We mould construction toys for a large toy brand that reopens our prices every year. It wants a solar-powered buildable robot kit for its science range: a small rolling figure with a face, put together by a child of eight or over.

1. It rolls forward on hard, level floors at 0.1 m/s or more in full sun, and starts on a 3 degree slope. The figure should rock visibly as it goes. No steering.
2. Sunlight is the only supply, through the panel we already buy for the range: 38 × 31 × 1.6 mm, 2 V, 80 mA (0.16 W) in full sun, with two coil-spring terminals.
3. The child can tip the panel through at least 45 degrees in all, and it stays where it is put.
4. Built, it fits 125 mm long, 125 mm high and 95 mm wide in any setting, and weighs 120 g at most.
5. Every loose piece fits the range's pack pocket, 85 × 60 × 30 mm.
6. It goes together and comes apart by hand, without tools, screws or liquid glue, at least 20 times.
7. Its pieces should serve in the range's other toys, which use 3.5 mm pin holes and axles 3 mm across flats.
8. The child can watch the drive turning inside.
9. It runs on dry, dusty floors in direct sun, and nobody oils it.
10. We need 200,000 a year. Factory cost is to be 4.20 US dollars at most before packing, and we expect to be asked for 3% less each year.
11. Our plant and regular suppliers cover plastics and rubber moulding, zinc casting, sheet-metal stamping, turning, cold heading, wire forming, printing, die cutting, small motors, electronics and fasteners.

## Design

**What sun and slope ask**

1. **Power.** The panel gives 0.16 W at best. I allow 100 g for the robot and wheels of 49 mm radius. A 3 degree slope then asks 0.1 × 9.81 × 49 × sin 3° = 2.5 mN m at the wheels. It asks a floor friction of only tan 3° = 0.05, so bare plastic treads do and I save two tyres.

2. **Rocking.** A four-wheeled car would climb better, but its body stays still. I choose a body that hangs as a pendulum between two big wheels. The drive's reaction swings it, and that is the show.

**A body hung low, without a hub**

3. **Hubless rings.** Wheels on a central axle are the simpler choice. But this body reaches 12 mm below its output axis and 31.5 mm above it. With that axis at the wheel centre, the body's middle would lie 9.75 mm too high and it would turn over. So the wheels are rings with 36 inner teeth, and a 12-tooth sprocket climbs each one. At module 2.2 the output lies 2.2 × (36 − 12)/2 = 26.4 mm below the ring axis.

4. **Ring size.** Head and leads stand above the axis, so the rings take 98 of the 125 mm allowed. The body's lowest corners are 45 mm from the ring axis, so they clear the floor however far it swings. The arms' outer ends reach about 52 mm and touch it only past about 100 degrees.

5. **Balance.** I estimate the centre of mass 5 mm below the ring axis. The case's bottom is 3.3 mm thick, against walls of 1.4, to put weight low. Doubling the 5 mm would take about 19 g of ballast 36 mm down: 100 × 5/(36 − 10). That uses up the mass allowance and adds a piece, so there is none.

**Turning 5,000 rpm into a slow roll**

6. **Motor.** A bought 8 × 14 mm brushed motor takes 60 mA at 2 V and gives 0.12 mN m at 5,000 rpm. The panel's other 20 mA are reserve for starting.

7. **Gear train.** An 8-tooth pinion drives a 36-tooth crown gear, then come two stages of 10 to 40 teeth: 4.5 × 4 × 4 = 72:1. A worm would need fewer gears. At an efficiency near 0.3 it would leave 0.12 × 72 × 0.3 × 3 = 7.8 mN m at the rings; the gears, at 0.7, leave 18. That margin is for weaker sun, and gears are better to watch.

8. **Two shafts for three stages.** The crown gear spins free on the output shaft's round middle, and the next gear on a plain 2 mm shaft. Both spur stages so share one centre distance, 12.5 mm. Gears are acetal on steel, which runs dry.

9. **Need and supply at each axis.**
 - Output: the slope asks 2.5/3 = 0.8 mN m. The train gives 0.12 × 72 × 0.7 = 6.0, and 8.6 at stall.
 - Rings: 2.5 mN m asked, 18 given. The body can answer only 0.1 × 9.81 × 5 = about 5 mN m, so balance sets the slope limit and not the motor.
 - Neck pivots: a 16 g head at 30 mm asks 5 N mm. Friction gives an estimated 50 when new.

**Keeping a floating ring in place**

10. **Three supports.** The body rests on each ring through the sprocket's drum, and two idlers with 0.2 mm of clearance guide the ring higher up. Links hold the idlers and guard the ring's inboard face at 0.4 mm. Arms and a wheel disc guard the outboard face at 0.4 and 0.3 mm. The idlers have crown teeth for other toys; here only their rims work.

11. **Four segments a ring.** A 98 mm ring in one piece doesn't fit the 85 mm pocket. A quarter with its laps is 75 × 25 × 6 mm. All eight are alike, so one mould shape serves both rings. A peg locates each lap and a hook latches it.

**A box that a child can open**

12. **No screws.** Two case halves carry the gears. Side plates close them, and two covers hold the plates by tongues in grooves and by snap hooks. Drawing off a link means drawing two pins at an estimated 20 to 30 N each; the tongues take those 40 to 60 N.

13. **Pins.** Shanks of 3.54 mm grip 3.5 mm holes on short lands, 0.6 to 2 mm long, so the fit stays elastic. Acetal suits repeated pushing and the springing split ends.

14. **View.** The covers are clear ABS, and the case is open behind them from 4 mm below the output axis to 17 above.

**Aiming the panel**

15. **Neck.** Two halves close round a pivot on the foot and another on the head, 13.5 mm apart. Each pivot pin spreads slit eyes by 0.08 mm, so friction holds the pose without a screw. The foot also turns 12 degrees each way, where a key stops it before the head reaches a ring.

16. **Panel and contacts.** The panel sits on two foam sponges, which are stuck to the tray alone. Glued to them, it could never come out, so two lips on sprung fingers of the tray hold its edges. They reach 0.9 mm over the seat. Pressed in flat, the panel would spring each finger by 0.6, as its play takes the other 0.3. A finger is 1.4 mm thick and its lip starts 8 mm from the root, so that would strain it by 1.5 × 1.4 × 0.6/8² = 2.0%, above the 1.5% that I allow ABS in repeated use. So one edge goes under its lip first, right up to the seat's wall. All the play, 0.6, then lies at the other edge, whose finger springs only 0.3, at 1.0%. The lips slope underneath, so an estimated 6 N from below, near one edge, presses the panel out. Its springs press each lead's ring terminal against a knob on the tray, so nothing is soldered at home. The leads have 88 mm free, and the farthest head setting takes 69. Two jaws in the case, 0.6 mm apart, bite the 0.8 mm leads and keep a pull off the motor.

**How the pieces are made**

- ABS, injection moulded: case, plates, covers, rings, sprockets, wheels, idlers, links, arms, neck, head and lead grips. At 200,000 a year tools pay back. They ask for draft of 0.6 to 1 degree, and for 4 degrees where tall steel shuts on steel.
- Acetal, injection moulded: gears, hubs and pins. On the hubs and the larger gears, gates sit on flats or in dimples, away from running faces.
- Output shaft: cold formed from wire, since milling flats on both ends would cost more at this volume. Plain shaft: cut from wire and chamfered.
- Sponges: die cut, and stuck into the tray at the plant.
- Eyes: printed in blue on the face piece, 6 mm across in recesses of 8.4. Stickers would be two more pieces that can't come off again.
- Bought: motor, panel with springs, ring terminals, lead wire.

**Building order**

1. Into the left case half go the plain shaft, crown gear, motor with pinion and leads, middle gear, and output shaft with its gear.
2. Close the right half. Add hubs, side plates and covers.
3. On each side, pin on links and idlers, push on the sprocket, then the assembled ring, the wheel disc and the arms.
4. Hook one long edge of the panel under its lip on the tray and press the other down. Fit the face to the tray, close the neck round foot and face, and click the foot into the body.
5. Hook on the leads.

For service the same steps run backwards. With the face off, the panel's springs are pushed back off their knobs, and a finger presses one long edge of the panel out through the window in its seat.

**Check against the brief**

1. Speed: met at the motor's rated point, 5,000/72/3 = 23 rpm, or 0.119 m/s. Slope of 3 degrees: to be tested. The steady lean is asin(49 × sin 3°/5) = 31 degrees, and the start swings it further, to an estimated 75. At 5 degrees I expect it to go over. Rocking: to be tested; I expect about 30 degrees at a start on the level.
2. Supply: met; 60 of 80 mA in full sun.
3. Panel: met; the head pivot alone gives 52.5 degrees. Holding after wear: to be tested.
4. Size: met; 85.2 mm wide over the pin heads, 98 long, and at most about 110 high over the leads. Mass: estimated at 100 g, to be weighed.
5. Pocket: met; the longest rigid piece is 75 mm, the widest 52 × 45, the thickest 22, and the leads coil up.
6. By hand: going together and coming apart need no tool, screw or liquid glue. The panel snaps into the tray and out again, and the eyes are printed; only the sponges stay stuck, as part of the tray. The lips may make the tray's mould dearer. For a panel pressed in flat they must start 9.2 mm from the finger's root, not 8, to keep within 1.5%. By the same sum the neck's hook takes 1.5 × 1.1 × 0.3/3.25² = 4.7%, and a ring's 1.5 × 1 × 0.3/3.7² = 3.3%. Both must be made longer or thinner before release, and the other ABS snaps worked out. Twenty rebuilds, the panel's hold included even if it is pressed in flat, and a child's strength at the push fits: to be tested.
7. Range fits: met for the 3.5 mm pin holes. For the axles, each hub's hexagon socket is 2.96 mm at its floor, 6 mm deep, and draft widens it to 2.96 + 2 × 6 × tan 0.6° = 3.09 mm at its mouth. So an axle runs free for about 4 mm, and the last 2 grip it by at most the pins' 0.04. A socket of 3 mm at its mouth would narrow to 2.87; those 0.13 mm are three times the pins' grip, and an axle would jam part-way. How far an axle goes in, and how well it holds: to be tested.
8. View: met; behind the clear covers the case is open over 21 mm.
9. Dry running, also with dust in the open ring teeth, and ABS in sunlight: to be tested. Sprockets and rings are both ABS; if they wear, the sprockets must be acetal.
10. Cost: not costed. Repeated segments, moulded bearings, snaps for screws, bare treads and the formed shaft serve it. Whether it keeps to 4.20 dollars, and to 3% less each year, has to be worked out from piece, mould and assembly prices.
11. Suppliers: met; moulding, cold heading, turning, die cutting, printing, small motors and electronics cover all but the range's own panel.

**Weak spots that remain**

- The 5 mm balance makes this a toy for level floors. Against an obstacle the drive, with 18 mN m, can swing the body over; the buyer hasn't yet said whether it may. The 5 mm itself must be worked out from the pieces' masses in every head setting, and weight moved down if it is less. The motor's weight also lets it hang about 6 degrees back at rest.
- Push fits and gear bearings need moulds tuned to ±0.01 mm.
- The ring teeth are open to fingers, but push with only 8.6/13.2 = 0.65 N at stall. A ring turned by hand can pinch harder: that is still to be tried, and the teeth need a shield if it hurts.
- Shade stops it.

design.py (build123d, millimetres) builds the pieces and their assembly, and ends with product, the parts list, where each made piece names the folder of its shop programs. Its other words: bodies: what moves as one, the first standing still; joins: how the copies of a body hold; joints: a tree, each at 0 in the pose drawn; flexible: thin and springy; stops: copies that meet at the end of a range; couples: gears, screws, belts and cables; rolls: how it runs on the floor; cables: drawn only; order: each copy with the way it comes from, and how far; show: about six seconds of the product at work; along: threaded on before the wire is fixed; yearly: how many are made in a year; spec: the ratings, loads, sizes and flows of such a product; drives: what moves each axis. Part 1 of 2:

FILE: design.py
"""Roly-poly bot, the rolling build of a solar robot kit.

A gearbox body hangs low between two hubless rings. The panel on its head feeds one motor, which turns
two sprockets through 72:1; they climb the rings' inner teeth at 3:1, and the rings roll.
The ring axis is x and the face looks to -y.
"""
import math

from build123d import *


# Moulding and fits
DRAFT = 1
DEEP_DRAFT = 0.6  # on deep walls, ribs and running faces
DEEP_SLOPE = math.tan(math.radians(DEEP_DRAFT))
SHUT_OFF = 4  # on the edges along which a mould's steel shuts on steel
SHUT_SLOPE = math.tan(math.radians(SHUT_OFF))
WALL = 1.4
THIN = 1.2
LEAD_IN = 0.3
SLIP = 0.1  # clearance where one piece only lies in another
PLAY = 0.2  # running clearance
SLIT = 1  # frees a spring
# Push fits stay elastic, so that the kit comes apart and goes together again: each grips on a short land, with 20 to 30 N in a round hole.
# As in any construction toy, the core pins and cavities of these fits and of the gearbox's bearings are tuned steel-safe to +-0.01.
PIN_FIT = 0.04  # interference of the pins
PEG_FIT = 0.03  # of moulded pegs and sockets
METAL_FIT = 0.02  # on steel and brass
LAND = 0.6
SLOT_TRAVEL = 0.3  # where three pins or pegs go in at once, slots take up the two mouldings' unlike shrinkage
GATE_WELL = (2.6, 0.3)  # a dimple in a web, for a pin gate
GATE_NOTCH = (2.6, 0.6)  # keeps an edge gate's stub under a rolling face
HOLE_D = 3.5  # the kit's pin hole
BOSS_D = 5.8

# Ring, of four lapped segments
RING_R = 49
RING_BORE_R = 38  # the smooth band that sprocket and idlers run on
RING_T = 6
SEGMENTS = 4
LAP_ANGLE = 10
SEAM_ANGLE = 0.06
RING_HOLE_R = 45.3
RING_HOLE_ANGLES = (-36, -15.5, 0, 15.5, 36)
RING_POCKET_R = (42.3, 47.8)
RING_POCKET_DEPTH = 4.7
RING_BAND_R = (39, 41.3)
RING_BAND_DEPTH = 1.2
LAP_PEG_D = 3
LAP_PEG_ANGLE = 44
LAP_POCKET_DEPTH = 1.4
LAP_HOOK = (3.5, 1, 0.8)  # width at the root, thickness at root and tip
LAP_BARB = 0.3
LAP_CATCH = 1.4  # the ledge, over the inboard face

# Ring drive
PRESSURE_ANGLE = 20
RING_MODULE = 2.2
RING_TEETH = 36
RING_TIP_R = 38.3
RING_ROOT_R = 41
RING_GAP = 3.15  # between two teeth, on the pitch circle
SPROCKET_TEETH = 12
SPROCKET_R = 14.3
SPROCKET_TOOTH = 2.9  # on the pitch circle
SPROCKET_TOOTH_T = 2.7
SPROCKET_T = 6.3
SPROCKET_WALL = 2.2
SPROCKET_NOSE = 6  # the socket, beyond the teeth
SPROCKET_LAND = 2  # a slot grips its pin on two lines only, so its land is longer
SPROCKET_TIE = 4.6  # width of the web that joins each pin's boss to the wall
SOCKET_AF = 5.3
OUTPUT_DROP = RING_MODULE * (RING_TEETH - SPROCKET_TEETH) / 2
OUTPUT_Z = RING_R - OUTPUT_DROP
DRUM_R = RING_BORE_R - OUTPUT_DROP - 0.05

WHEEL_R = 16
WHEEL_T = 5.5
WHEEL_WEB = 2.4
WHEEL_LUG = 0.5
WHEEL_LUG_ANGLE = 44
WHEEL_PINS = 3
WHEEL_PIN_R = 6
WHEEL_HOLES = 4
WHEEL_HOLE_R = 12.3
WHEEL_RIB_R = 8.2
WHEEL_RIB_H = 4.3
WHEEL_DIMPLE = (4, 0.6)  # clears the stub of the sprocket's gate

# Side plate; places on the body are (rearward, up) from the output axis
BODY_HALF_W = 19.5
BODY_HALF_L = 19.5
BODY_BOTTOM = -12
BODY_TOP = 31.5
PLATE_T = 2.4
PLATE_BOSS_H = 3
PLATE_LAND = 0.8
PLATE_BUMP = (-9.5, 31.5)
PLATE_BUMP_R = 3
PLATE_NOTCH = (-1.5, 34)
PLATE_NOTCH_R = 5.5
HOLE_LINK_LOW = (14.2, 22.2)
HOLE_LINK_HIGH = (11.2, 26.6)
HOLE_MIDDLE = (7.4, 9.2)
HOLE_FOOT = (15.6, -5)
TAB_LEVELS = (-6.5, 24.5)
TAB_W = 4.5
TAB_T = 1.1
TAB_L = 2.5
TAB_HOOK_W = 2.4
TAB_BARB = 0.4
HOOK_LEVELS = (TAB_LEVELS[0] + 1, TAB_LEVELS[1] - 1)
PLATE_PEG = (2.4, 2.5)  # into the case's posts
PLATE_X = BODY_HALF_W - PLATE_T

# Covers
COVER_HALF_W = BODY_HALF_W - SLIP  # the links pass its edges
COVER_EDGE_T = 2.3
COVER_BOW = 1.2
COVER_WALL = 2
COVER_BEVEL = 0.5
COVER_LAND = 3.6
COVER_BOSS_H = 2
COVER_RAIL_X = PLATE_X + TAB_T + SLIP  # the strip outside each window, which springs over the tab's hook
COVER_RAIL_L = 13
COVER_RAIL_LEVELS = (BODY_BOTTOM + WALL + COVER_RAIL_L / 2, BODY_TOP - 2 * WALL - COVER_RAIL_L / 2)
COVER_LEDGE = 1.1
# A tongue along each edge of a side plate stands in a groove of the cover, and takes the pull when a pin or a sprocket is drawn
GROOVE_LEVEL = (BODY_TOP + BODY_BOTTOM) / 2
GROOVE_L = BODY_TOP - BODY_BOTTOM - 2 * WALL
GROOVE_W = TAB_T + 2 * SLIP
TONGUE_L = GROOVE_L - 1
TONGUE_H = COVER_LEDGE - SLIP
COVER_NECK_NOTCH = (22, 17, 9)  # width at the top, at the bottom, depth
COVER_FOOT_NOTCH = (7, 4.5, 3.3)
COVER_SIDE_HOLES = [(side * 14, level) for side in (-1, 1) for level in (3.3, 8.6)]
FRONT_HOLES = [(0, 9)]
REAR_HOLES = [(0, 4), (0, 12)]

# Gearbox: module, tooth counts and places
MODULE = 0.5
# The spur teeth are deep: their contact ratio is 1.5 as drawn, and 1.2 with all play taken up (0.2 on the centres)
MOTOR_TOOTH = (0.3, 0.9, 1.25)  # profile shift, addendum, dedendum, in modules
PINION_TOOTH = (0.4, 1, 1.35)
WHEEL_TOOTH = (-0.4, 1.15, 1.35)
BACKLASH = 0.12
GEAR_PLAY = 0.1  # of a gear on its steel journal
SEAT_PLAY = 0.05  # of a steel shaft in its seat
MOTOR_TEETH = 8
CROWN_TEETH = 36
PINION_TEETH = 10
WHEEL_TEETH = 40
GEAR_CENTRES = MODULE * (PINION_TEETH + WHEEL_TEETH) / 2
GEARBOX_RATIO = CROWN_TEETH / MOTOR_TEETH * (WHEEL_TEETH / PINION_TEETH) ** 2
LAYSHAFT_ANGLE = 135
SHAFT_D = 2  # the plain shaft, and the output shaft across its flats
OUTPUT_SHAFT_L = 37
SHAFT_POINT = 0.4
JOURNAL_D = 2.4  # the output shaft's round middle; the crown gear passes the hexagon's corners
JOURNAL_X = (-3.6, 6.4)
LAYSHAFT_L = 15
LAYSHAFT_X = -2
CROWN_X = -4.1  # the crown gear's back
CROWN_R = (8.6, 10)
CROWN_WEB_T = 1.2
CROWN_ROOT = 1.3
CROWN_TOOTH = (0.9, 0.25, 1.05)  # width at root and tip, height
CROWN_HUB = (7.6, 3.5)  # diameter, height
CROWN_L = 10.1
CROWN_PILOT = 1  # the thrust boss enters its back so far, and centres it until the shaft is in
GEAR_GATE_R = 6
GREEN_X = 4.2
GREEN_PINION_L = 4.6
GEAR_T = 1.6
WHITE_X = 7
WHITE_T = 3
WHITE_HUB_D = 4
END_FLOAT = 0.1  # of the crown gear to its thrust face; the motor's pinion keeps it there
WHITE_GAP = 0.5  # to the case; this and the 0.4 to the crown gear are more than the hubs float
MOTOR_PINION_FROM = 7.2  # along the motor's axis, from the output axis
MOTOR_PINION_L = 3.1
MOTOR_PINION_PRESS = 0.05
MOTOR_PINION_COLLAR = (4.4, 0.8)

# Motor, a bought 8 x 14 can
MOTOR_D = 8
MOTOR_L = 14
MOTOR_NOSE = (3.5, 1)
MOTOR_KEY = (4.6, 2.4, 1.2)  # the brush block on the end cap
MOTOR_TAG = (0.8, 0.3, 1)
MOTOR_TAG_X = 1.2
MOTOR_SHAFT_D = 1
MOTOR_SHAFT_OUT = 5.4
MOTOR_FROM = 12.8
MOTOR_ANGLE = 58  # above the rearward direction

# Output hub
HUB_D = 6.4
HUB_X = 12.5
HUB_PLAY = 0.15  # in the case, which so fixes the gears' centres
HUB_FLOAT = 0.2  # of its flange, to the case and to the side plate; the flanges take all side loads
HUB_END = HUB_X - 0.5  # the floor of its housing
HUB_FLANGE = (8.4, 1.2)
HUB_HEX_X = (BODY_HALF_W + 1.5, 26)
HUB_AXLE_SOCKET = (3, 6)  # the axle's width across flats, depth: takes the axles of the kit's other builds

# Gearbox case, two halves
CASE_HALF_W = PLATE_X
CASE_HALF_L = BODY_HALF_L - SLIP
CASE_FLOOR_T = 2.2
CASE_BOTTOM_T = 3.3
CASE_TROUGH_R = 10.8
CASE_FLOOR = CASE_HALF_W - CASE_FLOOR_T
DECK = 22.3
DECK_REAR = 27.5
DECK_RAMP = (3.5, 9.5)
DECK_BAND = (-8, 2.7)  # front edge and thickness of the band round the neck's socket
CASE_WINDOW = (-4, 17)  # at the seam; the covers show the gears between these levels
CASE_WAIST = (17, HOLE_FOOT[1], 13)
CASE_POSTS = [(-10.5, -9.2), (10.5, -9.2), (2.6, 19.2)]
POST_D = 4.4
CASE_PEG = (2, 3)
HUB_BOSS_D = 9.4
THRUST_BOSS_D = 5
SHAFT_HOLE_D = 3.1
LAYSHAFT_BOSS_D = 4
MOTOR_SADDLE_AT = 20
LEAD_GRIP_AT = 31.6  # along the motor's axis
LEAD_SLOT = (3.6, 1.1, 4.4)  # width, gap, length
LEAD_JAW_GAP = 0.6

# Links, idlers, arms
LINK_ANGLE = 53
LINK_REACH = 17.5
LINK_T = 6.5
LINK_LAND = (5.6, 0.6)  # width and height round the holes; the outer land guides the ring's inboard face
LINK_POCKETS = (2, 3)  # inboard, outboard
LINK_WINDOW = ((7, 4.5), 7)
IDLER_T = 1.8
IDLER_GAP = 0.2  # to the ring's band
IDLER_TEETH = 24
IDLER_TOOTH = (1.7, 0.7, 2.2, 2.8)  # width at root and tip, height, length
IDLER_HUB = (7.6, 3.3, 1.1)  # diameter, length inboard and outboard
IDLER_RIB_R = (5.4, 6.6)
ARM_W = 7
ARM_T = 5
ARM_HOLES = (0, 9.4, 41)
ARM_SLOT = (15.2, 31)
ARM_GRIP = 25
ARM_GRIP_SLOT = (8.4, 21.3)
ARM_RECESS = (4.7, 1.8)
ARM_CORING = (2.4, 3.6, 3.5)
ARM_PAD = (39.5, 7.5, 2, 0.6)  # place, length, overhang, height over the inboard face

# Pins
PIN_D = HOLE_D + PIN_FIT
PIN_SHANK = 11.5
PIN_HEAD = (4.6, 3.8)
PIN_NECK = (3.4, 1, 1)  # diameter, start, width
PIN_SLOT_DEPTH = 0.9
AXLE_COLLAR = (5.4, 0.8)
AXLE_D = 4.5
AXLE_END_D = HOLE_D - SLIP
AXLE_BARB = 0.3
AXLE_BARB_W = 2.2  # so narrow that each leg passes a round hole with 0.37 of its 0.5 travel
AXLE_RAMP = 0.3  # behind the barb, so that the arm pulls off again
AXLE_SLIT = (1.3, 7)
AXLE_CORING = (2.6, 1.2, 3)

# Across the robot, from its middle
RING_X = 27
WHEEL_X = RING_X + SPROCKET_T
ARM_X = 34
AXLE_X = BODY_HALF_W + LINK_T + LINK_LAND[1]
IDLER_X = 30.9

# Neck
NECK_Y = -3
FOOT_D = 11
FOOT_T = 1.6
# The foot's split peg presses on two cheeks in the left case and clicks under them; its key stops the turn
FOOT_SOCKET_D = 4.4
FOOT_PEG_L = 8.6
FOOT_SLIT = 1.6
FOOT_GRIP = 0.24  # the legs stand so much wider than the cheeks
FOOT_BARB = (0.45, 2.2)  # height, width
FOOT_CATCH = 6.8  # under the deck's top
FOOT_KEY = (1.4, 7.6, 1.3)  # width, length, depth
FOOT_CHEEK = (1.6, 1.7, 1.6)  # thickness; height and length of what reaches over the seam
FOOT_PIVOT = 5.6
BLADE_T = 3.6
NECK_CHEEK = BLADE_T / 2 + SLIP
PIVOT_D = HOLE_D
PIVOT_GRIP = 0.08
PIVOT_LAND = 1.5
PIVOT_R = 3
PIVOT_L = 10.4
NECK_L = 13.5
NECK_WAIST_R = 4.2
NECK_HALF_W = 5.2
NECK_BOSS_W = 6.8
NECK_PEG = (2, 3)
NECK_POCKET = 2
NECK_PEG_AT = (-1.7, NECK_L / 2)  # a peg locates the halves, and a hook beside it latches them
NECK_HOOK_AT = (1.3, NECK_L / 2)  # its barbed face
NECK_HOOK = (2.4, 1.1, 0.3)  # width at the root, thickness, barb
NECK_CATCH = NECK_HALF_W - NECK_POCKET + 0.05

# Head; places are (rearward, up) from its pivot
HEAD_WALL = 1
TRAY_TOP = 22.5
TRAY_FRONT = -27
TRAY_REAR = 17.5
TRAY_HALF_W = 19.8
TRAY_BEVEL = (0.6, 3.2)  # in, down
TRAY_INNER_W = 18.4
TRAY_CHEEK = [(-16, 18), (-13, 16.5), (-11, 8), (4, 8), (13, 17.5)]
BROW_RIBS = (-13.5, -3.3, 3.3, 13.5)
SEAT = (31.6, 38.4, 2.4)
SEAT_Y = -2.9
SEAT_WINDOW = (SEAT[0], 13)  # between the sponges; it also frees the lips' fingers from the seat's floor
PANEL_LIP = (4, 0.9)  # length, reach over the seat
SEAT_UNDER = TRAY_TOP - SEAT[2] - HEAD_WALL
EAR_Z = 11.5
EAR_D = 15
EAR_OUT = 2.8
EAR_HOLE_D = 8
KNOB = (21.3, 19.6)
KNOB_D = 7.4
KNOB_X = (17.6, 22)
KNOB_RAMP = 0.8
KNOB_CROSS = (1, 0.9)
POST_X = (7.5, 9.8, 12)
SPIGOT = (3, 1)
POST_PIP = 0.5  # it and the spigot seat the spring
FACE_FRONT = -13.5
FACE_BOTTOM = 3.5
FACE_CHIN = (3, 3)
FACE_REAR = (5, 16)
FACE_HALF_W = TRAY_INNER_W - 0.1
FACE_CATCH = 0.8
EYE_X = 9.6
EYE_Z = 12.2
EYE_D = 10.6
EYE_L = 8
EYE_SHOULDER = (12, 2.4)
EYE_RECESS = (8.4, 1.2)  # a blue eye, 6 across, is printed on its floor
EYE_FLUTES = 16
EYE_RIM = (13, 2.5)

# Panel and leads
PANEL = (31, 38, 1.6)
CELLS = 4
SPONGE = (28, 8, 1)
SPONGE_PITCH = 22
SPRING_D = 4.2
SPRING_WIRE = 0.5
SPRING_TURNS = 6
TERMINAL = (5.5, 3.2, 0.3)  # ring, hole, sheet
TERMINAL_L = 10
TERMINAL_BARREL = (1.6, 4)
TERMINAL_ANGLE = 64
GRIP_FROM = 4.2  # from the middle of the terminal's ring
GRIP_L = 7.2
GRIP_MOUTH = (6.4, 3.8)
GRIP_TAIL = (4.4, 3.4)
LEAD_D = 0.8
LEAD_LOOP = [(2.5, 24, 33), (5, 28, 21), (9, 33, 11), (12, 39, 23)]  # to the side, rearward, up from the output axis

OUTPUT_ANGLE = 22
HEAD_TURN = 0
NECK_LEAN = 8
HEAD_TILT = 27

# Each neck pivot is free for 45 degrees and more either way; in this build the links end the head's moves sooner
HEAD_TURN_RANGE = 12  # the foot's key stops it before anything reaches a ring
NECK_RANGE = [-4.5, 36.5]
NOD_RANGE = [-6.5, 46]

LOW = (Align.CENTER, Align.CENTER, Align.MIN)
HIGH = (Align.CENTER, Align.CENTER, Align.MAX)


def polar(radius, angle, origin=(0, 0)):
    return (origin[0] + radius * math.cos(math.radians(angle)), origin[1] + radius * math.sin(math.radians(angle)))


def both_ends(*places):
    """Each place at the rear and at the front."""
    return [(end * y, z) for y, z in places for end in (1, -1)]


LAYSHAFT = polar(GEAR_CENTRES, LAYSHAFT_ANGLE)
IDLER = polar(LINK_REACH, LINK_ANGLE, HOLE_LINK_LOW)
IDLER_R = RING_BORE_R - math.hypot(IDLER[0], IDLER[1] - OUTPUT_DROP) - IDLER_GAP
LINK_HOLE = tuple((Vector(IDLER) - Vector(HOLE_LINK_HIGH)).rotate(Axis.Z, -LINK_ANGLE))[:2]


def sector(inner, outer, start, end):
    """Part of a ring, between two angles."""
    with BuildSketch() as part:
        with BuildLine():
            inside = CenterArc((0, 0), inner, start, end - start)
            outside = CenterArc((0, 0), outer, start, end - start)
            Line(inside @ 0, outside @ 0)
            Line(inside @ 1, outside @ 1)
        make_face()
    return part.sketch


def inside_corners(part):
    """The edges at which two faces meet in a sharp hollow."""
    normals = {}
    for face in part.faces():
        for edge in face.edges():
            normals.setdefault(edge, []).append(face.normal_at(edge @ 0.5))
    folds = {edge: pair[0] - pair[-1] for edge, pair in normals.items()}
    return [edge for edge, fold in folds.items() if fold.length > 0.2 and part.is_inside(edge @ 0.5 + fold * 0.05)]


def peg(hole_d, length):
    """Stands on z = 0; it grips on the land at its root."""
    root = (hole_d + PEG_FIT) / 2
    tip = (hole_d - SLIP) / 2
    with BuildPart() as stud:
        with BuildSketch(Plane.XZ):
            Polygon((0, 0), (root, 0), (root, LEAD_IN + LAND), (tip, length - LEAD_IN), (tip - LEAD_IN, length), (0, length), align=None)
        revolve(axis=Axis.Z)
    return stud.part


def pin_profile(below, above, land):
    """Radius and height along a pin hole: relieved and drafted both ways from its land at z = 0, with a lead-in on top."""
    radius, relief, run = HOLE_D / 2, (HOLE_D + PIN_FIT) / 2, land / 2 + LEAD_IN
    mouth = relief + (above - run) * DEEP_SLOPE
    return [(0, -below), (relief + (below - run) * DEEP_SLOPE, -below), (relief, -run), (radius, -land / 2), (radius, land / 2), (relief, run),
            (mouth, above - LEAD_IN), (mouth + LEAD_IN, above), (0, above)]


def round_hole(profile):
    """The room of a hole with that profile."""
    with BuildPart() as hole:
        with BuildSketch(Plane.XZ):
            Polygon(*profile, align=None)
        revolve(axis=Axis.Z)
    return hole.part


def pin_hole(below, above, land=LAND):
    return round_hole(pin_profile(below, above, land))


def slot_hole(profile):
    """The room of a hole with that profile, drawn out along x: its flanks grip, and its ends stay clear."""
    end = Plane.YZ.offset(-SLOT_TRAVEL / 2)
    with BuildPart() as slot:
        with BuildSketch(end):
            Polygon(*profile, align=None)
        revolve(axis=Axis(end.origin, (0, 0, 1)), revolution_arc=180)
        extrude(slot.faces().filter_by(Axis.X), amount=SLOT_TRAVEL / 2)
        mirror(about=Plane.YZ)
    return slot.part


def shaft_socket(depth):
    """The room for the output shaft's hexagon, from z = 0: a lead-in, free at the mouth and tight at the far end."""
    with BuildPart() as socket:
        with BuildSketch():
            RegularPolygon((SHAFT_D + SEAT_PLAY) / 2, 6, major_radius=False)
        with BuildSketch(Plane.XY.offset(depth)):
            RegularPolygon((SHAFT_D - METAL_FIT) / 2, 6, major_radius=False)
        loft()
        Cone(SHAFT_D / 2 + 0.45, SHAFT_D / 2 - 0.05, 0.5, align=LOW)
    return socket.part


def gate_well():
    """In a gear's back at z = 0, well away from its thrust face."""
    with BuildPart() as well:
        with Locations((GEAR_GATE_R, 0)):
            Cone(GATE_WELL[0] / 2, GATE_WELL[0] / 2 - GATE_WELL[1], GATE_WELL[1], align=LOW)
    return well.part


def gear_outline(teeth, module, root_r, tip_r, thick):
    """Involute teeth, the first on +x; thick is measured on the pitch circle."""
    pitch_r, alpha = module * teeth / 2, math.radians(PRESSURE_ANGLE)
    base_r = pitch_r * math.cos(alpha)
    foot_r = max(root_r, base_r)

    def flank(radius, side, centre=0):
        roll = math.acos(min(base_r / radius, 1))
        return polar(radius, centre + side * math.degrees(thick / 2 / pitch_r + math.tan(alpha) - alpha - math.tan(roll) + roll))

    with BuildLine() as tooth:
        for side in (-1, 1):
            ThreePointArc(*(flank(r, side) for r in (foot_r, 0.6 * foot_r + 0.4 * tip_r, tip_r)))
            if root_r < foot_r:
                Line(flank(root_r, side), flank(foot_r, side))
        ThreePointArc(flank(tip_r, -1), (tip_r, 0), flank(tip_r, 1))
        ThreePointArc(flank(root_r, 1), polar(root_r, 180 / teeth), flank(root_r, -1, 360 / teeth))
    with BuildSketch() as outline:
        make_face([place * edge for place in PolarLocations(0, teeth).local_locations for edge in tooth.edges()])
    return outline.sketch


def fine_gear(teeth, tooth):
    """A gearbox wheel or pinion; the backlash comes off the wheels."""
    pitch_r, (shift, addendum, dedendum) = MODULE * teeth / 2, tooth
    thick = MODULE * (math.pi / 2 + 2 * shift * math.tan(math.radians(PRESSURE_ANGLE))) - (BACKLASH if shift < 0 else 0)
    return gear_outline(teeth, MODULE, pitch_r + MODULE * (shift - dedendum), pitch_r + MODULE * (shift + addendum), thick)


# ---------------------------------------------------------------- running gear


LAP_NEAR, LAP_FAR = (180 / SEGMENTS + end * LAP_ANGLE / 2 - SEAM_ANGLE for end in (-1, 1))
HOOK_R = sum(RING_POCKET_R) / 2


def lap_end(angle):
    """A frame on the segment's end face at that angle, in the hook's middle: x outward, y round the ring."""
    return Rot(0, 0, angle) * Pos(HOOK_R, 0, 0)


def lap_hook():
    """Hangs from the top of the over-lap, flush with its end; its barb clicks under the neighbour's ledge, and a twist frees it again."""
    width, root, tip = LAP_HOOK
    seam = 2 * HOOK_R * math.radians(SEAM_ANGLE)
    barb = seam + LAP_BARB
    with BuildPart() as hook:
        with BuildSketch(Plane.YZ):
            Polygon((-root, RING_T - THIN), (-tip, PLAY), (-0.1, PLAY), (barb, LAP_CATCH - 0.35), (barb, LAP_CATCH - 0.25), (0, LAP_CATCH + 0.03), (0, RING_T - THIN), align=None)
        extrude(amount=width / 2, both=True)
        for side in (1, -1):  # its sides lean, for the steel that forms the barb
            split(bisect_by=Plane((side * width / 2, 0, RING_T - THIN), z_dir=(-side, 0, SHUT_SLOPE)))
    return hook.part


def lap_hook_room():
    """Frees the hook inside the over-lap."""
    with BuildPart() as room:
        with Locations((0, 0, RING_T / 2)):
            Box(LAP_HOOK[0] + 2 * SLIT, 2 * (LAP_HOOK[1] + SLIT), RING_T / 2 - THIN, align=LOW)
    return room.part


def make_ring_segment():
    """Teeth on the inboard half, the smooth band outboard; one end laps under its neighbour, the other over. A peg locates each lap, and a hook latches it."""
    joint, half, near, far = 180 / SEGMENTS, RING_T / 2, LAP_NEAR, LAP_FAR
    rib = math.degrees((HOLE_D / 2 + THIN) / RING_HOLE_R)
    with BuildPart() as segment:
        extrude(Pos(0, 0, half) * sector(RING_BORE_R, RING_R, -near, far), amount=half, dir=(0, 0, 1))
        with BuildSketch():
            add(sector(RING_BORE_R, RING_R, -far, near))
            add(gear_outline(RING_TEETH, RING_MODULE, RING_TIP_R, RING_ROOT_R, RING_GAP), rotation=-joint - LAP_ANGLE / 2, mode=Mode.SUBTRACT)
        extrude(amount=half)
        chamfer([e for e in segment.edges().filter_by(GeomType.CIRCLE) if abs(e.radius - RING_R) < 0.01 and abs(e.center().Z - half) > 1], 0.4)
        with BuildSketch(Plane.XY.offset(RING_T)):
            for start, end in zip(RING_HOLE_ANGLES, RING_HOLE_ANGLES[1:]):
                add(sector(*RING_POCKET_R, start + rib, end - rib))
        extrude(amount=-RING_POCKET_DEPTH, taper=DRAFT, mode=Mode.SUBTRACT)
        with BuildSketch(Plane.XY.offset(RING_T)):
            add(sector(*RING_POCKET_R, RING_HOLE_ANGLES[-1] + rib + 1, far - 4))
        extrude(amount=-LAP_POCKET_DEPTH, mode=Mode.SUBTRACT)
        with BuildSketch(Plane.XY.offset(RING_T)):
            add(sector(*RING_BAND_R, 1.5 - near, far - 1.5))
        extrude(amount=-RING_BAND_DEPTH, mode=Mode.SUBTRACT)
        with Locations(*(polar(RING_HOLE_R, angle) for angle in RING_HOLE_ANGLES)):
            Hole(HOLE_D / 2)
        with Locations((*polar(RING_HOLE_R, LAP_PEG_ANGLE - 2 * joint), half)):
            CounterSinkHole(LAP_PEG_D / 2, LAP_PEG_D / 2 + LEAD_IN, half, 90)
        with Locations(Plane((*polar(RING_HOLE_R, LAP_PEG_ANGLE), half), z_dir=(0, 0, -1))):
            add(peg(LAP_PEG_D, half - PLAY))
        with Locations(lap_end(far)):
            add(lap_hook_room(), mode=Mode.SUBTRACT)
            add(lap_hook())
        with Locations(lap_end(-near)):  # the window for the neighbour's hook, and the recess under the ledge
            Box(LAP_HOOK[0] + 2 * PLAY, LAP_HOOK[1] + LAP_BARB + PLAY, half, align=(Align.CENTER, Align.MAX, Align.MIN), mode=Mode.SUBTRACT)
            Box(LAP_HOOK[0] + 2 * PLAY, LAP_BARB + SLIP, LAP_CATCH, align=(Align.CENTER, Align.MIN, Align.MIN), mode=Mode.SUBTRACT)
        with Locations((RING_R, 0)):  # the outboard half of the tread rolls on past the gate
            Box(2 * GATE_NOTCH[1], GATE_NOTCH[0], half, align=LOW, mode=Mode.SUBTRACT)
    return segment.part


def make_sprocket():
    """A cup, open toward the body; its drum carries the body's weight on the ring's band. Three radial slots take the wheel's pins and centre it."""
    socket_r = SOCKET_AF / 2 + THIN
    with BuildPart() as sprocket:
        extrude(gear_outline(SPROCKET_TEETH, RING_MODULE, DRUM_R - 0.1, SPROCKET_R, SPROCKET_TOOTH), amount=SPROCKET_TOOTH_T)
        with BuildSketch(Plane.XY.offset(SPROCKET_TOOTH_T)):
            Circle(DRUM_R)
        extrude(amount=SPROCKET_T - SPROCKET_TOOTH_T, taper=DEEP_DRAFT)
        with BuildSketch():
            Circle(DRUM_R - SPROCKET_WALL - 0.2)
        extrude(amount=SPROCKET_T - SPROCKET_WALL, taper=DRAFT, mode=Mode.SUBTRACT)
        with BuildSketch(Plane.XY.offset(SPROCKET_T - SPROCKET_WALL)):
            RegularPolygon(socket_r + 0.1, 6, major_radius=False, rotation=30)
        extrude(amount=SPROCKET_WALL - SPROCKET_T - SPROCKET_NOSE, taper=DEEP_DRAFT)
        with BuildSketch(Plane.XY.offset(SPROCKET_T - SPROCKET_WALL)):
            with PolarLocations(WHEEL_PIN_R, WHEEL_PINS):
                Circle(BOSS_D / 2)
                Rectangle(DRUM_R - SPROCKET_WALL - WHEEL_PIN_R, SPROCKET_TIE, align=(Align.MIN, Align.CENTER))
        extrude(amount=SPROCKET_WALL - SPROCKET_T, taper=DRAFT)
        with BuildSketch(Plane.XY.offset(-SPROCKET_NOSE)):
            RegularPolygon(SOCKET_AF / 2, 6, major_radius=False, rotation=30)
        extrude(amount=HUB_HEX_X[1] - RING_X + SPROCKET_NOSE + PLAY, taper=DEEP_DRAFT, mode=Mode.SUBTRACT)
        with BuildSketch(Plane.XY.offset(SPROCKET_T)):
            Circle(HOLE_D / 2 + 0.1)
        extrude(amount=-SPROCKET_T - SPROCKET_NOSE, taper=DEEP_DRAFT, mode=Mode.SUBTRACT)
        with Locations((0, 0, SPROCKET_TOOTH_T)), PolarLocations(WHEEL_PIN_R, WHEEL_PINS):
            add(slot_hole(pin_profile(SPROCKET_TOOTH_T, SPROCKET_T - SPROCKET_TOOTH_T, SPROCKET_LAND)), mode=Mode.SUBTRACT)
    return sprocket.part


def wheel_lugs(start):
    """Four of the eight lugs that stand in turn on the two edges of the rim."""
    with BuildSketch() as lugs:
        with PolarLocations(0, WHEEL_HOLES, start):
            add(sector(WHEEL_R - THIN / 2, WHEEL_R + WHEEL_LUG, -WHEEL_LUG_ANGLE / 2, WHEEL_LUG_ANGLE / 2))
    return lugs.sketch


def make_wheel():
    """Keeps the ring on the sprocket. It goes on three ways, and each time a dimple lies over the sprocket's gate."""
    dimple_d, dimple = WHEEL_DIMPLE
    with BuildPart() as wheel:
        with BuildSketch():
            Circle(WHEEL_R)
        extrude(amount=WHEEL_T, taper=DEEP_DRAFT)
        with BuildSketch(Plane.XZ):  # the dish, and the ring rib in it
            Polygon((0, WHEEL_WEB), (WHEEL_RIB_R - THIN, WHEEL_WEB), (WHEEL_RIB_R - THIN + 0.1, WHEEL_RIB_H), (WHEEL_RIB_R, WHEEL_RIB_H), (WHEEL_RIB_R + 0.1, WHEEL_WEB),
                    (WHEEL_HOLE_R, WHEEL_WEB), (WHEEL_R - WALL, WHEEL_WEB + THIN), (WHEEL_R - THIN, WHEEL_T), (0, WHEEL_T), align=None)
        revolve(axis=Axis.Z, mode=Mode.SUBTRACT)
        extrude(wheel_lugs(0), amount=THIN, dir=(0, 0, 1))
        extrude(Pos(0, 0, WHEEL_T) * wheel_lugs(180 / WHEEL_HOLES), amount=THIN, dir=(0, 0, -1))
        with BuildSketch(Plane.XY.offset(WALL)):  # pointed ribs between the outer holes
            with PolarLocations(WHEEL_RIB_R - THIN / 2, WHEEL_HOLES):
                Polygon((0, -1.8), (WHEEL_R - WHEEL_RIB_R, -0.5), (WHEEL_R - WHEEL_RIB_R, 0.5), (0, 1.8), align=None)
        extrude(amount=WHEEL_RIB_H - WALL - 0.6, taper=DRAFT)
        with BuildSketch(Plane.XY.offset(WALL)):
            with PolarLocations(WHEEL_HOLE_R, WHEEL_HOLES, 180 / WHEEL_HOLES):
                Circle(BOSS_D / 2 + 0.2)
        extrude(amount=WHEEL_T - WALL, taper=DRAFT)
        with BuildSketch(Plane.XY.offset(WALL)):
            Circle(BOSS_D / 2 + 0.4)
        extrude(amount=WHEEL_T - WALL, taper=DRAFT)
        with BuildSketch(Plane.XY.offset(WALL)):
            with PolarLocations(WHEEL_PIN_R, WHEEL_PINS):
                Circle(BOSS_D / 2 + 0.2)
        extrude(amount=WHEEL_T - WALL, taper=DRAFT)
        with BuildSketch(Plane.XY.offset(WHEEL_T)):  # holes for the kit's other builds
            Circle(HOLE_D / 2 + 0.05)
            with PolarLocations(WHEEL_HOLE_R, WHEEL_HOLES, 180 / WHEEL_HOLES):
                Circle(HOLE_D / 2 + 0.05)
        extrude(amount=-WHEEL_T, taper=DEEP_DRAFT, mode=Mode.SUBTRACT)
        with Locations((0, 0, WHEEL_T / 2)), PolarLocations(WHEEL_PIN_R, WHEEL_PINS):
            add(pin_hole(WHEEL_T / 2, WHEEL_T / 2), mode=Mode.SUBTRACT)
        with PolarLocations(WHEEL_PIN_R, WHEEL_PINS, 180):
            Cone(dimple_d / 2, dimple_d / 2 - dimple, dimple, align=LOW, mode=Mode.SUBTRACT)
    return wheel.part


def make_idler():
    """One of the kit's crown gears; here only its rim works: it guides the ring's band."""
    root, tip, height, length = IDLER_TOOTH
    with BuildPart() as tooth:
        with BuildSketch(Plane.YZ.offset(IDLER_R - length - 0.15)):
            Polygon((-root / 2, 0), (-tip / 2, -height), (tip / 2, -height), (root / 2, 0), align=None)
        extrude(amount=length)
    with BuildPart() as idler:
        Cylinder(IDLER_R, IDLER_T, align=LOW)
        with BuildSketch(Plane.XY.offset(IDLER_T)):
            Circle(IDLER_R - 3)
            Circle(IDLER_RIB_R[1], mode=Mode.SUBTRACT)
            Circle(IDLER_RIB_R[0])
        extrude(amount=-0.6, mode=Mode.SUBTRACT)
        with BuildSketch(Plane.XY.offset(IDLER_T / 2)):
            Circle(IDLER_HUB[0] / 2)
        extrude(amount=IDLER_T / 2 + IDLER_HUB[2])
        with BuildSketch():
            Circle(IDLER_HUB[0] / 2)
        extrude(amount=-IDLER_HUB[1], taper=DRAFT)
        with PolarLocations(0, IDLER_TEETH):
            add(tooth.part)
        with BuildSketch():
            RegularPolygon((AXLE_D + PLAY) / 2, 6, major_radius=False)
        extrude(amount=IDLER_HUB[1], both=True, mode=Mode.SUBTRACT)
        with Locations((IDLER_R, 0)):
            Box(2 * GATE_NOTCH[1], GATE_NOTCH[0], 2 * IDLER_HUB[1], mode=Mode.SUBTRACT)
    return idler.part


def make_link_a():
    """S-shaped: two lobes about the idler's axle, each with a pair of pin holes at its end."""
    lobe_r, middle, (land_w, land_h) = (LINK_REACH + BOSS_D) / 2, LINK_T / 2, LINK_LAND
    pair = ((LINK_HOLE[0] + LINK_REACH) / 2, LINK_HOLE[1] / 2)
    with BuildSketch() as lobe:
        with Locations((LINK_REACH / 2, 0)):
            Circle(lobe_r)
        split(bisect_by=Plane.XZ)
        with Locations((LINK_REACH / 2, 0)):
            SlotCenterToCenter(LINK_REACH, BOSS_D)
    with BuildSketch() as pocket:
        offset(lobe.sketch, -THIN)
        Circle(BOSS_D / 2, mode=Mode.SUBTRACT)
        SlotCenterPoint(pair, LINK_HOLE, BOSS_D, mode=Mode.SUBTRACT)
        Polygon((LINK_REACH, -BOSS_D), (2 * LINK_REACH, 0), (LINK_HOLE[0] + BOSS_D, LINK_HOLE[1] - BOSS_D), LINK_HOLE, (LINK_REACH, 0), align=None, mode=Mode.SUBTRACT)
    recess = pocket.faces().sort_by(SortBy.AREA)[-1]
    with BuildSketch() as window:
        add(recess)
        with Locations(LINK_WINDOW[0]):
            Circle(LINK_WINDOW[1], mode=Mode.INTERSECT)
    with BuildPart() as link:
        with BuildSketch(Plane.XY.offset(middle)):
            with PolarLocations(0, 2):
                add(lobe.sketch)
        extrude(amount=middle, both=True, taper=DRAFT)
        with PolarLocations(0, 2):
            add(extrude(recess, LINK_POCKETS[0], (0, 0, 1), mode=Mode.PRIVATE), mode=Mode.SUBTRACT)
            add(extrude(Pos(0, 0, LINK_T) * recess, LINK_POCKETS[1], (0, 0, -1), mode=Mode.PRIVATE), mode=Mode.SUBTRACT)
            add(extrude(window.sketch, LINK_T, (0, 0, 1), mode=Mode.PRIVATE), mode=Mode.SUBTRACT)
        with BuildSketch(Plane.XY.offset(LINK_T)):
            Circle(land_w / 2)
            with PolarLocations(0, 2):
                add(SlotCenterPoint(pair, LINK_HOLE, land_w, mode=Mode.PRIVATE))
        extrude(amount=land_h, taper=20)
        with Locations((0, 0, middle)):
            add(pin_hole(middle, middle + land_h, 2 * LAND), mode=Mode.SUBTRACT)  # it holds the idler's axle alone
            with PolarLocations(0, 2), Locations((LINK_REACH, 0), LINK_HOLE):
                add(pin_hole(middle, middle + land_h), mode=Mode.SUBTRACT)
    return link.part


def make_link_b():
    with BuildPart() as link:
        mirror(make_link_a(), Plane.XZ)
    return link.part


def arm_openings(width, slot_from=ARM_SLOT[0]):
    with BuildSketch() as openings:
        with Locations(*((x, 0) for x in ARM_HOLES)):
            Circle(width / 2)
        with Locations(((slot_from + ARM_SLOT[1]) / 2, 0)):
            SlotCenterToCenter(ARM_SLOT[1] - slot_from, width)
        with Locations((ARM_HOLES[1], -sum(ARM_GRIP_SLOT) / 2)):
            SlotCenterToCenter(ARM_GRIP_SLOT[1] - ARM_GRIP_SLOT[0], width, rotation=90)
    return openings.sketch


def make_arm_a():
    """Pistol-shaped: its end hole and its slot snap onto two axle pins, and its pad guides the ring."""
    place, length, overhang, height = ARM_PAD
    ledge = ARM_T - ARM_RECESS[1]
    with BuildPart() as arm:
        with BuildSketch() as outline:
            with Locations((ARM_HOLES[2] / 2, 0)):
                Rectangle(ARM_HOLES[2] + ARM_W, ARM_W)
            with Locations((ARM_HOLES[1], -ARM_GRIP / 2)):
                Rectangle(ARM_W, ARM_GRIP)
            fillet(outline.vertices(), 1.2)
        extrude(amount=ARM_T, taper=DRAFT)
        chamfer(arm.faces().sort_by(Axis.Z)[-1].edges(), LEAD_IN)
        with BuildSketch(Plane.XY.offset(-height)):
            with Locations((place, -ARM_W / 2 - overhang / 2 + THIN / 2)):
                RectangleRounded(length, overhang + THIN, 0.8)
        extrude(amount=height + WALL)
        # Under its recess the slot ends round the idler's axle, so that a barb catches however that pin is turned
        extrude(Pos(0, 0, ledge) * arm_openings(HOLE_D, LINK_REACH), amount=-ledge, taper=-DEEP_DRAFT, mode=Mode.SUBTRACT)
        extrude(arm_openings(HOLE_D + 2 * LEAD_IN, LINK_REACH), amount=2 * LEAD_IN, taper=30, mode=Mode.SUBTRACT)
        extrude(Pos(0, 0, ARM_T) * arm_openings(ARM_RECESS[0]), amount=-ARM_RECESS[1], taper=DRAFT, mode=Mode.SUBTRACT)
        with BuildSketch():  # coring on the inboard face
            with Locations((ARM_HOLES[1] / 2, 0), ((ARM_SLOT[1] + ARM_HOLES[2]) / 2, 0)):
                Rectangle(*ARM_CORING[:2])
            with Locations((ARM_HOLES[1], -ARM_GRIP_SLOT[0] / 2)):
                Rectangle(ARM_CORING[1], ARM_CORING[0] - 0.6)
        extrude(amount=ARM_CORING[2], taper=DRAFT, mode=Mode.SUBTRACT)
    return arm.part


def make_arm_b():
    with BuildPart() as arm:
        mirror(make_arm_a(), Plane.XZ)
    return arm.part


def pin_shank():
    """Points of the push-fit shank that both pins share, from the axis to the shoulder."""
    return [(0, -PIN_SHANK), (PIN_D / 2 - 0.4, -PIN_SHANK), (PIN_D / 2, 0.6 - PIN_SHANK), (PIN_D / 2, 0)]


def make_short_pin():
    head_r, height = PIN_HEAD[0] / 2, PIN_HEAD[1]
    neck_r, start, end = PIN_NECK[0] / 2, PIN_NECK[1], PIN_NECK[1] + PIN_NECK[2]
    with BuildPart() as pin:
        with BuildSketch(Plane.XZ):
            Polygon(*pin_shank(), (head_r, 0), (head_r, start), (neck_r, start), (neck_r, end), (head_r, end), (head_r, height), (0, height), align=None)
        revolve(axis=Axis.Z)
        fillet(pin.faces().sort_by(Axis.Z)[-1].edges(), 0.7)
        with Locations((0, 0, height)):
            Box(PIN_HEAD[0], SLIT, PIN_SLOT_DEPTH, align=HIGH, mode=Mode.SUBTRACT)
    return pin.part


def make_axle_pin():
    """Shank for the link, collar, journal for the idler, and a split end that snaps into the arm."""
    collar_r, collar = AXLE_COLLAR[0] / 2, AXLE_COLLAR[1]
    shoulder, end_r = ARM_X - AXLE_X, AXLE_END_D / 2
    catch, tip = shoulder + ARM_T - ARM_RECESS[1], shoulder + ARM_T
    barb_r = HOLE_D / 2 + AXLE_BARB
    with BuildPart() as pin:
        with BuildSketch(Plane.XZ):
            Polygon(*pin_shank(), (collar_r, 0), (collar_r, collar), (AXLE_D / 2, collar), (AXLE_D / 2, shoulder), (end_r, shoulder), (end_r, catch),
                    (barb_r, catch + AXLE_RAMP), (barb_r, catch + AXLE_RAMP + 0.2), (end_r - 0.2, tip), (0, tip), align=None)
        revolve(axis=Axis.Z)
        with BuildSketch(Plane.YZ):
            with Locations((0, tip)):
                SlotOverall(2 * AXLE_SLIT[1], AXLE_SLIT[0], rotation=90)
        extrude(amount=AXLE_D, both=True, mode=Mode.SUBTRACT)
        with Locations(*((side * AXLE_D / 2, 0, collar + AXLE_CORING[2] / 2 + 0.4) for side in (1, -1))):  # the journal is cored from both sides
            Box(*AXLE_CORING, mode=Mode.SUBTRACT)
        with Locations(*((side * (AXLE_BARB_W / 2 + 1), 0, catch) for side in (1, -1))):  # flats beside the barbs
            Box(2, AXLE_D, ARM_T, align=LOW, mode=Mode.SUBTRACT)
    return pin.part


# ---------------------------------------------------------------- body


def plate_bosses(diameter):
    with BuildSketch() as bosses:
        with Locations(*both_ends(HOLE_LINK_LOW, HOLE_LINK_HIGH, HOLE_FOOT)):
            Circle(diameter / 2)
    return bosses.sketch


def make_right_plate():
    """Three pegs locate it on the case, its tongues hold it in the covers, and a hook on each tab clicks over a cover's rail."""
    catch, crest = COVER_LEDGE + SLIP, TAB_T + SLIP + TAB_BARB
    with BuildPart() as hook:
        with BuildSketch(Plane.XZ):
            Polygon((catch, TAB_T), (TAB_L, TAB_T), (catch + 0.2, crest), (catch, crest), align=None)
        extrude(amount=TAB_HOOK_W / 2, both=True)
    with BuildPart() as plate:
        with BuildSketch() as outline:
            with Locations((0, (BODY_TOP + BODY_BOTTOM) / 2)):
                RectangleRounded(2 * BODY_HALF_L, BODY_TOP - BODY_BOTTOM, 0.6)
            with Locations(PLATE_BUMP):
                Circle(PLATE_BUMP_R)
            with Locations(PLATE_NOTCH):
                Circle(PLATE_NOTCH_R, mode=Mode.SUBTRACT)
            fillet(outline.vertices().filter_by(lambda v: v.Y > BODY_TOP - 0.1 and (PLATE_NOTCH[0] < v.X < BODY_HALF_L / 2 or -BODY_HALF_L + 2 < v.X < PLATE_BUMP[0])), 1.5)
        extrude(amount=PLATE_T)
        with BuildSketch():
            with Locations(*both_ends(*((BODY_HALF_L, level) for level in TAB_LEVELS))):
                RectangleRounded(2 * TAB_L, TAB_W - SLIP, LEAD_IN)
            with Locations(*both_ends((BODY_HALF_L, GROOVE_LEVEL))):
                RectangleRounded(2 * TONGUE_H, TONGUE_L, LEAD_IN)
        extrude(amount=TAB_T)
        with Locations(*(Pos(end * BODY_HALF_L, level) * Rot(0, 0, 90 - 90 * end) for end in (1, -1) for level in HOOK_LEVELS)):
            add(hook.part)
        with Locations(*(Plane((*post, 0), z_dir=(0, 0, -1)) for post in CASE_POSTS)):
            add(peg(*PLATE_PEG))
        extrude(plate_bosses(BOSS_D), amount=PLATE_BOSS_H, dir=(0, 0, -1))
        with Locations((0, 0, PLATE_T)):
            CounterSinkHole(HUB_D / 2 + PLAY, HUB_D / 2 + PLAY + LEAD_IN, counter_sink_angle=90)  # clear of the hub
            with Locations(*both_ends(HOLE_MIDDLE)):
                CounterSinkHole(HOLE_D / 2, HOLE_D / 2 + LEAD_IN, counter_sink_angle=90)
        with Locations(*both_ends(HOLE_LINK_LOW, HOLE_LINK_HIGH, HOLE_FOOT)):
            add(pin_hole(PLATE_BOSS_H, PLATE_T, PLATE_LAND), mode=Mode.SUBTRACT)
    return plate.part


def make_left_plate():
    with BuildPart() as plate:
        mirror(make_right_plate(), Plane.XY)
    return plate.part


def cover_outline(notches):
    """Each notch: the edge's level, the way it goes in, and its sizes."""
    with BuildSketch() as outline:
        with Locations((0, (BODY_TOP + BODY_BOTTOM) / 2)):
            Rectangle(2 * COVER_HALF_W, BODY_TOP - BODY_BOTTOM)
        for level, way, (mouth, floor, depth) in notches:
            Polygon(*[(-mouth / 2, level), (mouth / 2, level), (floor / 2, level + way * depth), (-floor / 2, level + way * depth)][::way], align=None, mode=Mode.SUBTRACT)
        fillet(outline.vertices(), 0.6)
    return outline.sketch


def cover_bow(under):
    """All that lies outside the cover's bowed face, or outside a face so far under it."""
    edge = COVER_EDGE_T - under
    with BuildPart() as beyond:
        with BuildSketch(Plane.XZ):
            with BuildLine():
                ThreePointArc((-BODY_HALF_W - 1, edge - 0.1), (0, edge + COVER_BOW), (BODY_HALF_W + 1, edge - 0.1))
                Polyline((BODY_HALF_W + 1, edge - 0.1), (BODY_HALF_W + 1, 10), (-BODY_HALF_W - 1, 10), (-BODY_HALF_W - 1, edge - 0.1))
            make_face()
        extrude(amount=2 * BODY_TOP, both=True)
    return beyond.part


def cover(holes):
    """A bowed, clear panel with a rim; the side plates' tongues stand in two grooves and their tabs in four windows, and the hooks catch on the rails outside these."""
    outline = cover_outline([(BODY_TOP, -1, COVER_NECK_NOTCH), (BODY_BOTTOM, 1, COVER_FOOT_NOTCH)])
    window = TAB_T + SLIP + PLAY
    with BuildPart() as hollow:
        with BuildSketch():
            offset(outline, -WALL)
            Rectangle(2 * (BODY_HALF_W - COVER_LAND), 4 * BODY_TOP, mode=Mode.INTERSECT)
        extrude(amount=COVER_EDGE_T + COVER_BOW)
        add(cover_bow(COVER_WALL), mode=Mode.SUBTRACT)
    with BuildPart() as panel:
        extrude(outline, amount=COVER_EDGE_T + COVER_BOW + 1)
        draft(panel.faces().filter_by(Axis.Z, reverse=True), Plane.XY, DRAFT)
        add(hollow.part, mode=Mode.SUBTRACT)
        with Locations(*((x, y, -COVER_BOSS_H) for x, y in holes)):
            Cone(BOSS_D / 2, BOSS_D / 2 + 0.08, COVER_BOSS_H + COVER_EDGE_T, align=LOW)
        add(cover_bow(0), mode=Mode.SUBTRACT)
        chamfer(panel.faces().filter_by(GeomType.CYLINDER).sort_by(Axis.Z)[-1].edges(), COVER_BEVEL)
        with Locations(*holes):
            Hole(HOLE_D / 2)
        with BuildSketch():
            with Locations(*both_ends(*((COVER_RAIL_X - window / 2, level) for level in TAB_LEVELS))):
                Rectangle(window, TAB_W)
            with Locations(*both_ends(*((COVER_RAIL_X - SLIT / 2, level) for level in COVER_RAIL_LEVELS))):
                SlotOverall(COVER_RAIL_L, SLIT, rotation=90)
        extrude(amount=COVER_EDGE_T + COVER_BOW, mode=Mode.SUBTRACT)
        with BuildSketch():
            with Locations(*both_ends((COVER_RAIL_X - GROOVE_W / 2, GROOVE_LEVEL))):
                SlotOverall(GROOVE_L, GROOVE_W, rotation=90)
        extrude(amount=COVER_LEDGE, mode=Mode.SUBTRACT)
        with Locations(*((x, level, COVER_LEDGE) for x, level in both_ends(*((COVER_HALF_W, level) for level in TAB_LEVELS)))):  # the ledges
            Box(2 * (COVER_HALF_W - COVER_RAIL_X), TAB_W, COVER_EDGE_T, align=LOW, mode=Mode.SUBTRACT)
    return panel.part


def make_front_cover():
    return cover(COVER_SIDE_HOLES + FRONT_HOLES)


def make_rear_cover():
    return cover(COVER_SIDE_HOLES + REAR_HOLES)


MOTOR_AXIS = Plane((0, 0, 0), x_dir=(0, 0, 1), z_dir=(*polar(1, MOTOR_ANGLE), 0))  # in the case's seam
FOOT_SEAT = Plane((NECK_Y, DECK, 0), x_dir=(0, 0, 1), z_dir=(0, 1, 0))

def case_room():
    """The room inside the gearbox case, open to the covers at both ends."""
    inner, beyond, (sill, lintel) = CASE_HALF_L - WALL, CASE_HALF_L + 2, CASE_WINDOW
    band, ceiling = DECK - DECK_BAND[1], DECK_REAR - WALL
    with BuildPart() as room:
        with BuildSketch():
            Polygon((-inner, BODY_BOTTOM + CASE_BOTTOM_T), (inner, BODY_BOTTOM + CASE_BOTTOM_T), (inner, sill), (beyond, sill), (beyond, lintel), (inner, lintel), (inner, ceiling),
                    (DECK_RAMP[1] + 0.5, ceiling), (DECK_RAMP[0] - 1, band), (DECK_BAND[0], band), (DECK_BAND[0] - 1, DECK - WALL), (-inner, DECK - WALL),
                    (-inner, lintel), (-beyond, lintel), (-beyond, sill), (-inner, sill), align=None)
            Circle(CASE_TROUGH_R)  # a trough for the gears
        extrude(amount=CASE_FLOOR)
        draft(room.faces().filter_by(Axis.Z, reverse=True).filter_by(lambda f: abs(f.center().X) < inner + SLIP), Plane.XY, DEEP_DRAFT)
        draft(room.faces().filter_by(lambda f: abs(f.center().X) > inner + SLIP), Plane.XY, SHUT_OFF)  # the windows' edges
    return room.part


def case_seats():
    """Where the side plate's bosses enter the case; they stay clear, and only the pegs locate the plate."""
    with BuildSketch() as seats:
        add(plate_bosses(BOSS_D + 2 * PLAY))
        with Locations(*both_ends((HOLE_FOOT[0] + BOSS_D / 2, HOLE_FOOT[1]))):
            Rectangle(BOSS_D, BOSS_D + 2 * PLAY)
    return seats.sketch


def foot_keyway():
    """What the foot's key sweeps, seen from above; its flanks are the stops of the head's turn."""
    with BuildSketch() as keyway:
        for angle in (-HEAD_TURN_RANGE, 0, HEAD_TURN_RANGE):
            Rectangle(FOOT_KEY[0], FOOT_KEY[1] + 2, rotation=angle)
        Rectangle(FOOT_D, FOOT_KEY[1] + 2 * LEAD_IN, mode=Mode.INTERSECT)
    return keyway.sketch


def foot_passage():
    """Lets the foot's barbs pass freely down to the cheeks' lands."""
    with BuildPart() as passage:
        with Locations(FOOT_SEAT):
            Box(FOOT_BARB[1] + PLAY, FOOT_SOCKET_D + 2 * FOOT_BARB[0] + PLAY, FOOT_CATCH - FOOT_CHEEK[1], align=HIGH)
    return passage.part


def post_cores():
    """They core the posts out from the case's outside, and their mouths take the side plate's pegs: the first is round and locates the plate, the others are slots that point at it."""
    radius, floor, seat = PLATE_PEG[0] / 2, CASE_PEG[1] + THIN, CASE_HALF_W - PLATE_PEG[1]
    profile = [(0, floor), (radius - (seat - floor) * DEEP_SLOPE, floor), (radius, seat), (radius, CASE_HALF_W - LEAD_IN), (radius + LEAD_IN, CASE_HALF_W), (0, CASE_HALF_W)]
    first, *others = (Vector(post) for post in CASE_POSTS)
    with BuildPart() as cores:
        with Locations(first):
            add(round_hole(profile))
        with Locations(*(Plane(post, x_dir=first - post, z_dir=(0, 0, 1)) for post in others)):
            add(slot_hole(profile))
    return cores.part


def case_half(thrust_at, layshaft_boss_at, layshaft_end, cheeks=()):
    """The seam is z = 0. It bears both shafts, and three ribs hold the motor, so that it can't creep out of mesh."""
    floor = Plane.XY.offset(CASE_FLOOR)
    waist, waist_from, waist_to = CASE_WAIST
    with BuildPart() as half:
        with BuildSketch() as outline:
            Polygon((-CASE_HALF_L, BODY_BOTTOM), (CASE_HALF_L, BODY_BOTTOM), (CASE_HALF_L, DECK_REAR), (DECK_RAMP[1], DECK_REAR), (DECK_RAMP[0], DECK), (-CASE_HALF_L, DECK), align=None)
            fillet(outline.vertices().filter_by(lambda v: abs(v.X) < CASE_HALF_L - 1), 3)
            fillet(outline.vertices().filter_by(lambda v: abs(v.X) > CASE_HALF_L - 1), 1.5)
        extrude(amount=CASE_HALF_W, taper=DEEP_DRAFT)
        add(case_room(), mode=Mode.SUBTRACT)
        with BuildSketch(floor):  # nose rib, saddle and rear stop
            with Locations(Rot(0, 0, MOTOR_ANGLE)):
                for at, length, shift in ((MOTOR_FROM - WALL / 2, MOTOR_D + 1, 0), (MOTOR_SADDLE_AT, MOTOR_D + 6.6, 1.1), (MOTOR_FROM + MOTOR_L + WALL / 2, MOTOR_D + 2.8, 0.6)):
                    with Locations((at, shift)):
                        Rectangle(WALL + 0.2, length)
        extrude(amount=-CASE_FLOOR, taper=DEEP_DRAFT)
        with BuildSketch(floor):
            with Locations(*CASE_POSTS):
                Circle(POST_D / 2 + 0.15)
        extrude(amount=-CASE_FLOOR, taper=DEEP_DRAFT)
        with BuildSketch(floor):
            with Locations(LAYSHAFT):
                Circle(LAYSHAFT_BOSS_D / 2 + (CASE_FLOOR - layshaft_boss_at) * DEEP_SLOPE)
        extrude(amount=layshaft_boss_at - CASE_FLOOR, taper=DEEP_DRAFT)
        with BuildSketch(Plane.XZ) as housing:  # the hub's housing, ending in the thrust boss
            Polygon((0, thrust_at), (THRUST_BOSS_D / 2, thrust_at), (THRUST_BOSS_D / 2 + 0.1, HUB_END - THIN), (HUB_BOSS_D / 2, HUB_END - THIN),
                    (HUB_BOSS_D / 2 + 0.5, CASE_FLOOR), (0, CASE_FLOOR), align=None)
            fillet(housing.vertices().sort_by_distance((THRUST_BOSS_D / 2, HUB_END - THIN, 0))[0], THIN / 4)
        revolve(axis=Axis.Z)
        if cheeks:
            with BuildSketch(), Locations(*cheeks):
                Rectangle(FOOT_CHEEK[0], FOOT_CATCH - DECK_BAND[1] + 0.5, align=(Align.CENTER, Align.MIN))
            extrude(amount=CASE_FLOOR, taper=-DEEP_DRAFT)
        fillet(inside_corners(half.part), WALL / 2)
        with BuildSketch(Plane.XZ):  # the shaft's hole narrows from the inside; the hub's bearing and its flange's seat open outward
            flange_r, hub_r, shaft_r, flange_end = HUB_FLANGE[0] / 2 + PLAY, (HUB_D + HUB_PLAY) / 2, SHAFT_HOLE_D / 2, PLATE_X - HUB_FLANGE[1] - 2 * HUB_FLOAT
            Polygon((0, thrust_at), (shaft_r + 0.2, thrust_at), (shaft_r, thrust_at + LEAD_IN), (shaft_r - 0.1, HUB_END), (hub_r - 0.1, HUB_END), (hub_r, HUB_X),
                    (hub_r, flange_end - 0.2), (hub_r + 0.2, flange_end), (flange_r, flange_end), (flange_r + 0.1, CASE_HALF_W), (0, CASE_HALF_W), align=None)
        revolve(axis=Axis.Z, mode=Mode.SUBTRACT)
        add(post_cores(), mode=Mode.SUBTRACT)
        with Locations(Plane((*LAYSHAFT, layshaft_boss_at), z_dir=(0, 0, -1))):
            CounterSinkHole((SHAFT_D + SEAT_PLAY) / 2, SHAFT_D / 2 + LEAD_IN, layshaft_end - layshaft_boss_at, 60)
        with BuildSketch(floor):  # room for the covers' bosses
            with Locations(*both_ends((waist + 2, (waist_from + waist_to) / 2))):
                Rectangle(4, waist_to - waist_from)
        extrude(amount=CASE_FLOOR_T, mode=Mode.SUBTRACT)
        extrude(Pos(0, 0, CASE_HALF_W) * case_seats(), amount=PLATE_BOSS_H, dir=(0, 0, -1), mode=Mode.SUBTRACT)
        with Locations(MOTOR_AXIS.offset(MOTOR_FROM)):
            Cylinder((MOTOR_D + SLIP) / 2, MOTOR_L + PLAY, align=LOW, mode=Mode.SUBTRACT)
            Cylinder((MOTOR_NOSE[0] + SLIP) / 2, 2 * WALL, align=HIGH, mode=Mode.SUBTRACT)
        with Locations(MOTOR_AXIS.offset(MOTOR_FROM + MOTOR_L)):
            Box(MOTOR_KEY[0] + PLAY, MOTOR_KEY[1] + PLAY, 2 * WALL, align=LOW, mode=Mode.SUBTRACT)
        with BuildSketch():  # the leads' slot; two jaws bite their insulation and take a pull off the motor's tags
            with Locations(Rot(0, 0, MOTOR_ANGLE) * Pos(LEAD_GRIP_AT, 0)):
                Rectangle(LEAD_SLOT[2], LEAD_SLOT[1])
                with GridLocations(0, LEAD_JAW_GAP + LEAD_SLOT[1], 1, 2):
                    Circle(LEAD_SLOT[1] / 2, mode=Mode.SUBTRACT)
        extrude(amount=LEAD_SLOT[0] / 2, mode=Mode.SUBTRACT)
        with Locations(FOOT_SEAT):
            CounterSinkHole(FOOT_SOCKET_D / 2, FOOT_SOCKET_D / 2 + LEAD_IN, DECK_BAND[1] + 0.5, 90)
        extrude(FOOT_SEAT * foot_keyway(), amount=FOOT_KEY[2] + PLAY, dir=(0, -1, 0), mode=Mode.SUBTRACT)
    return half.part
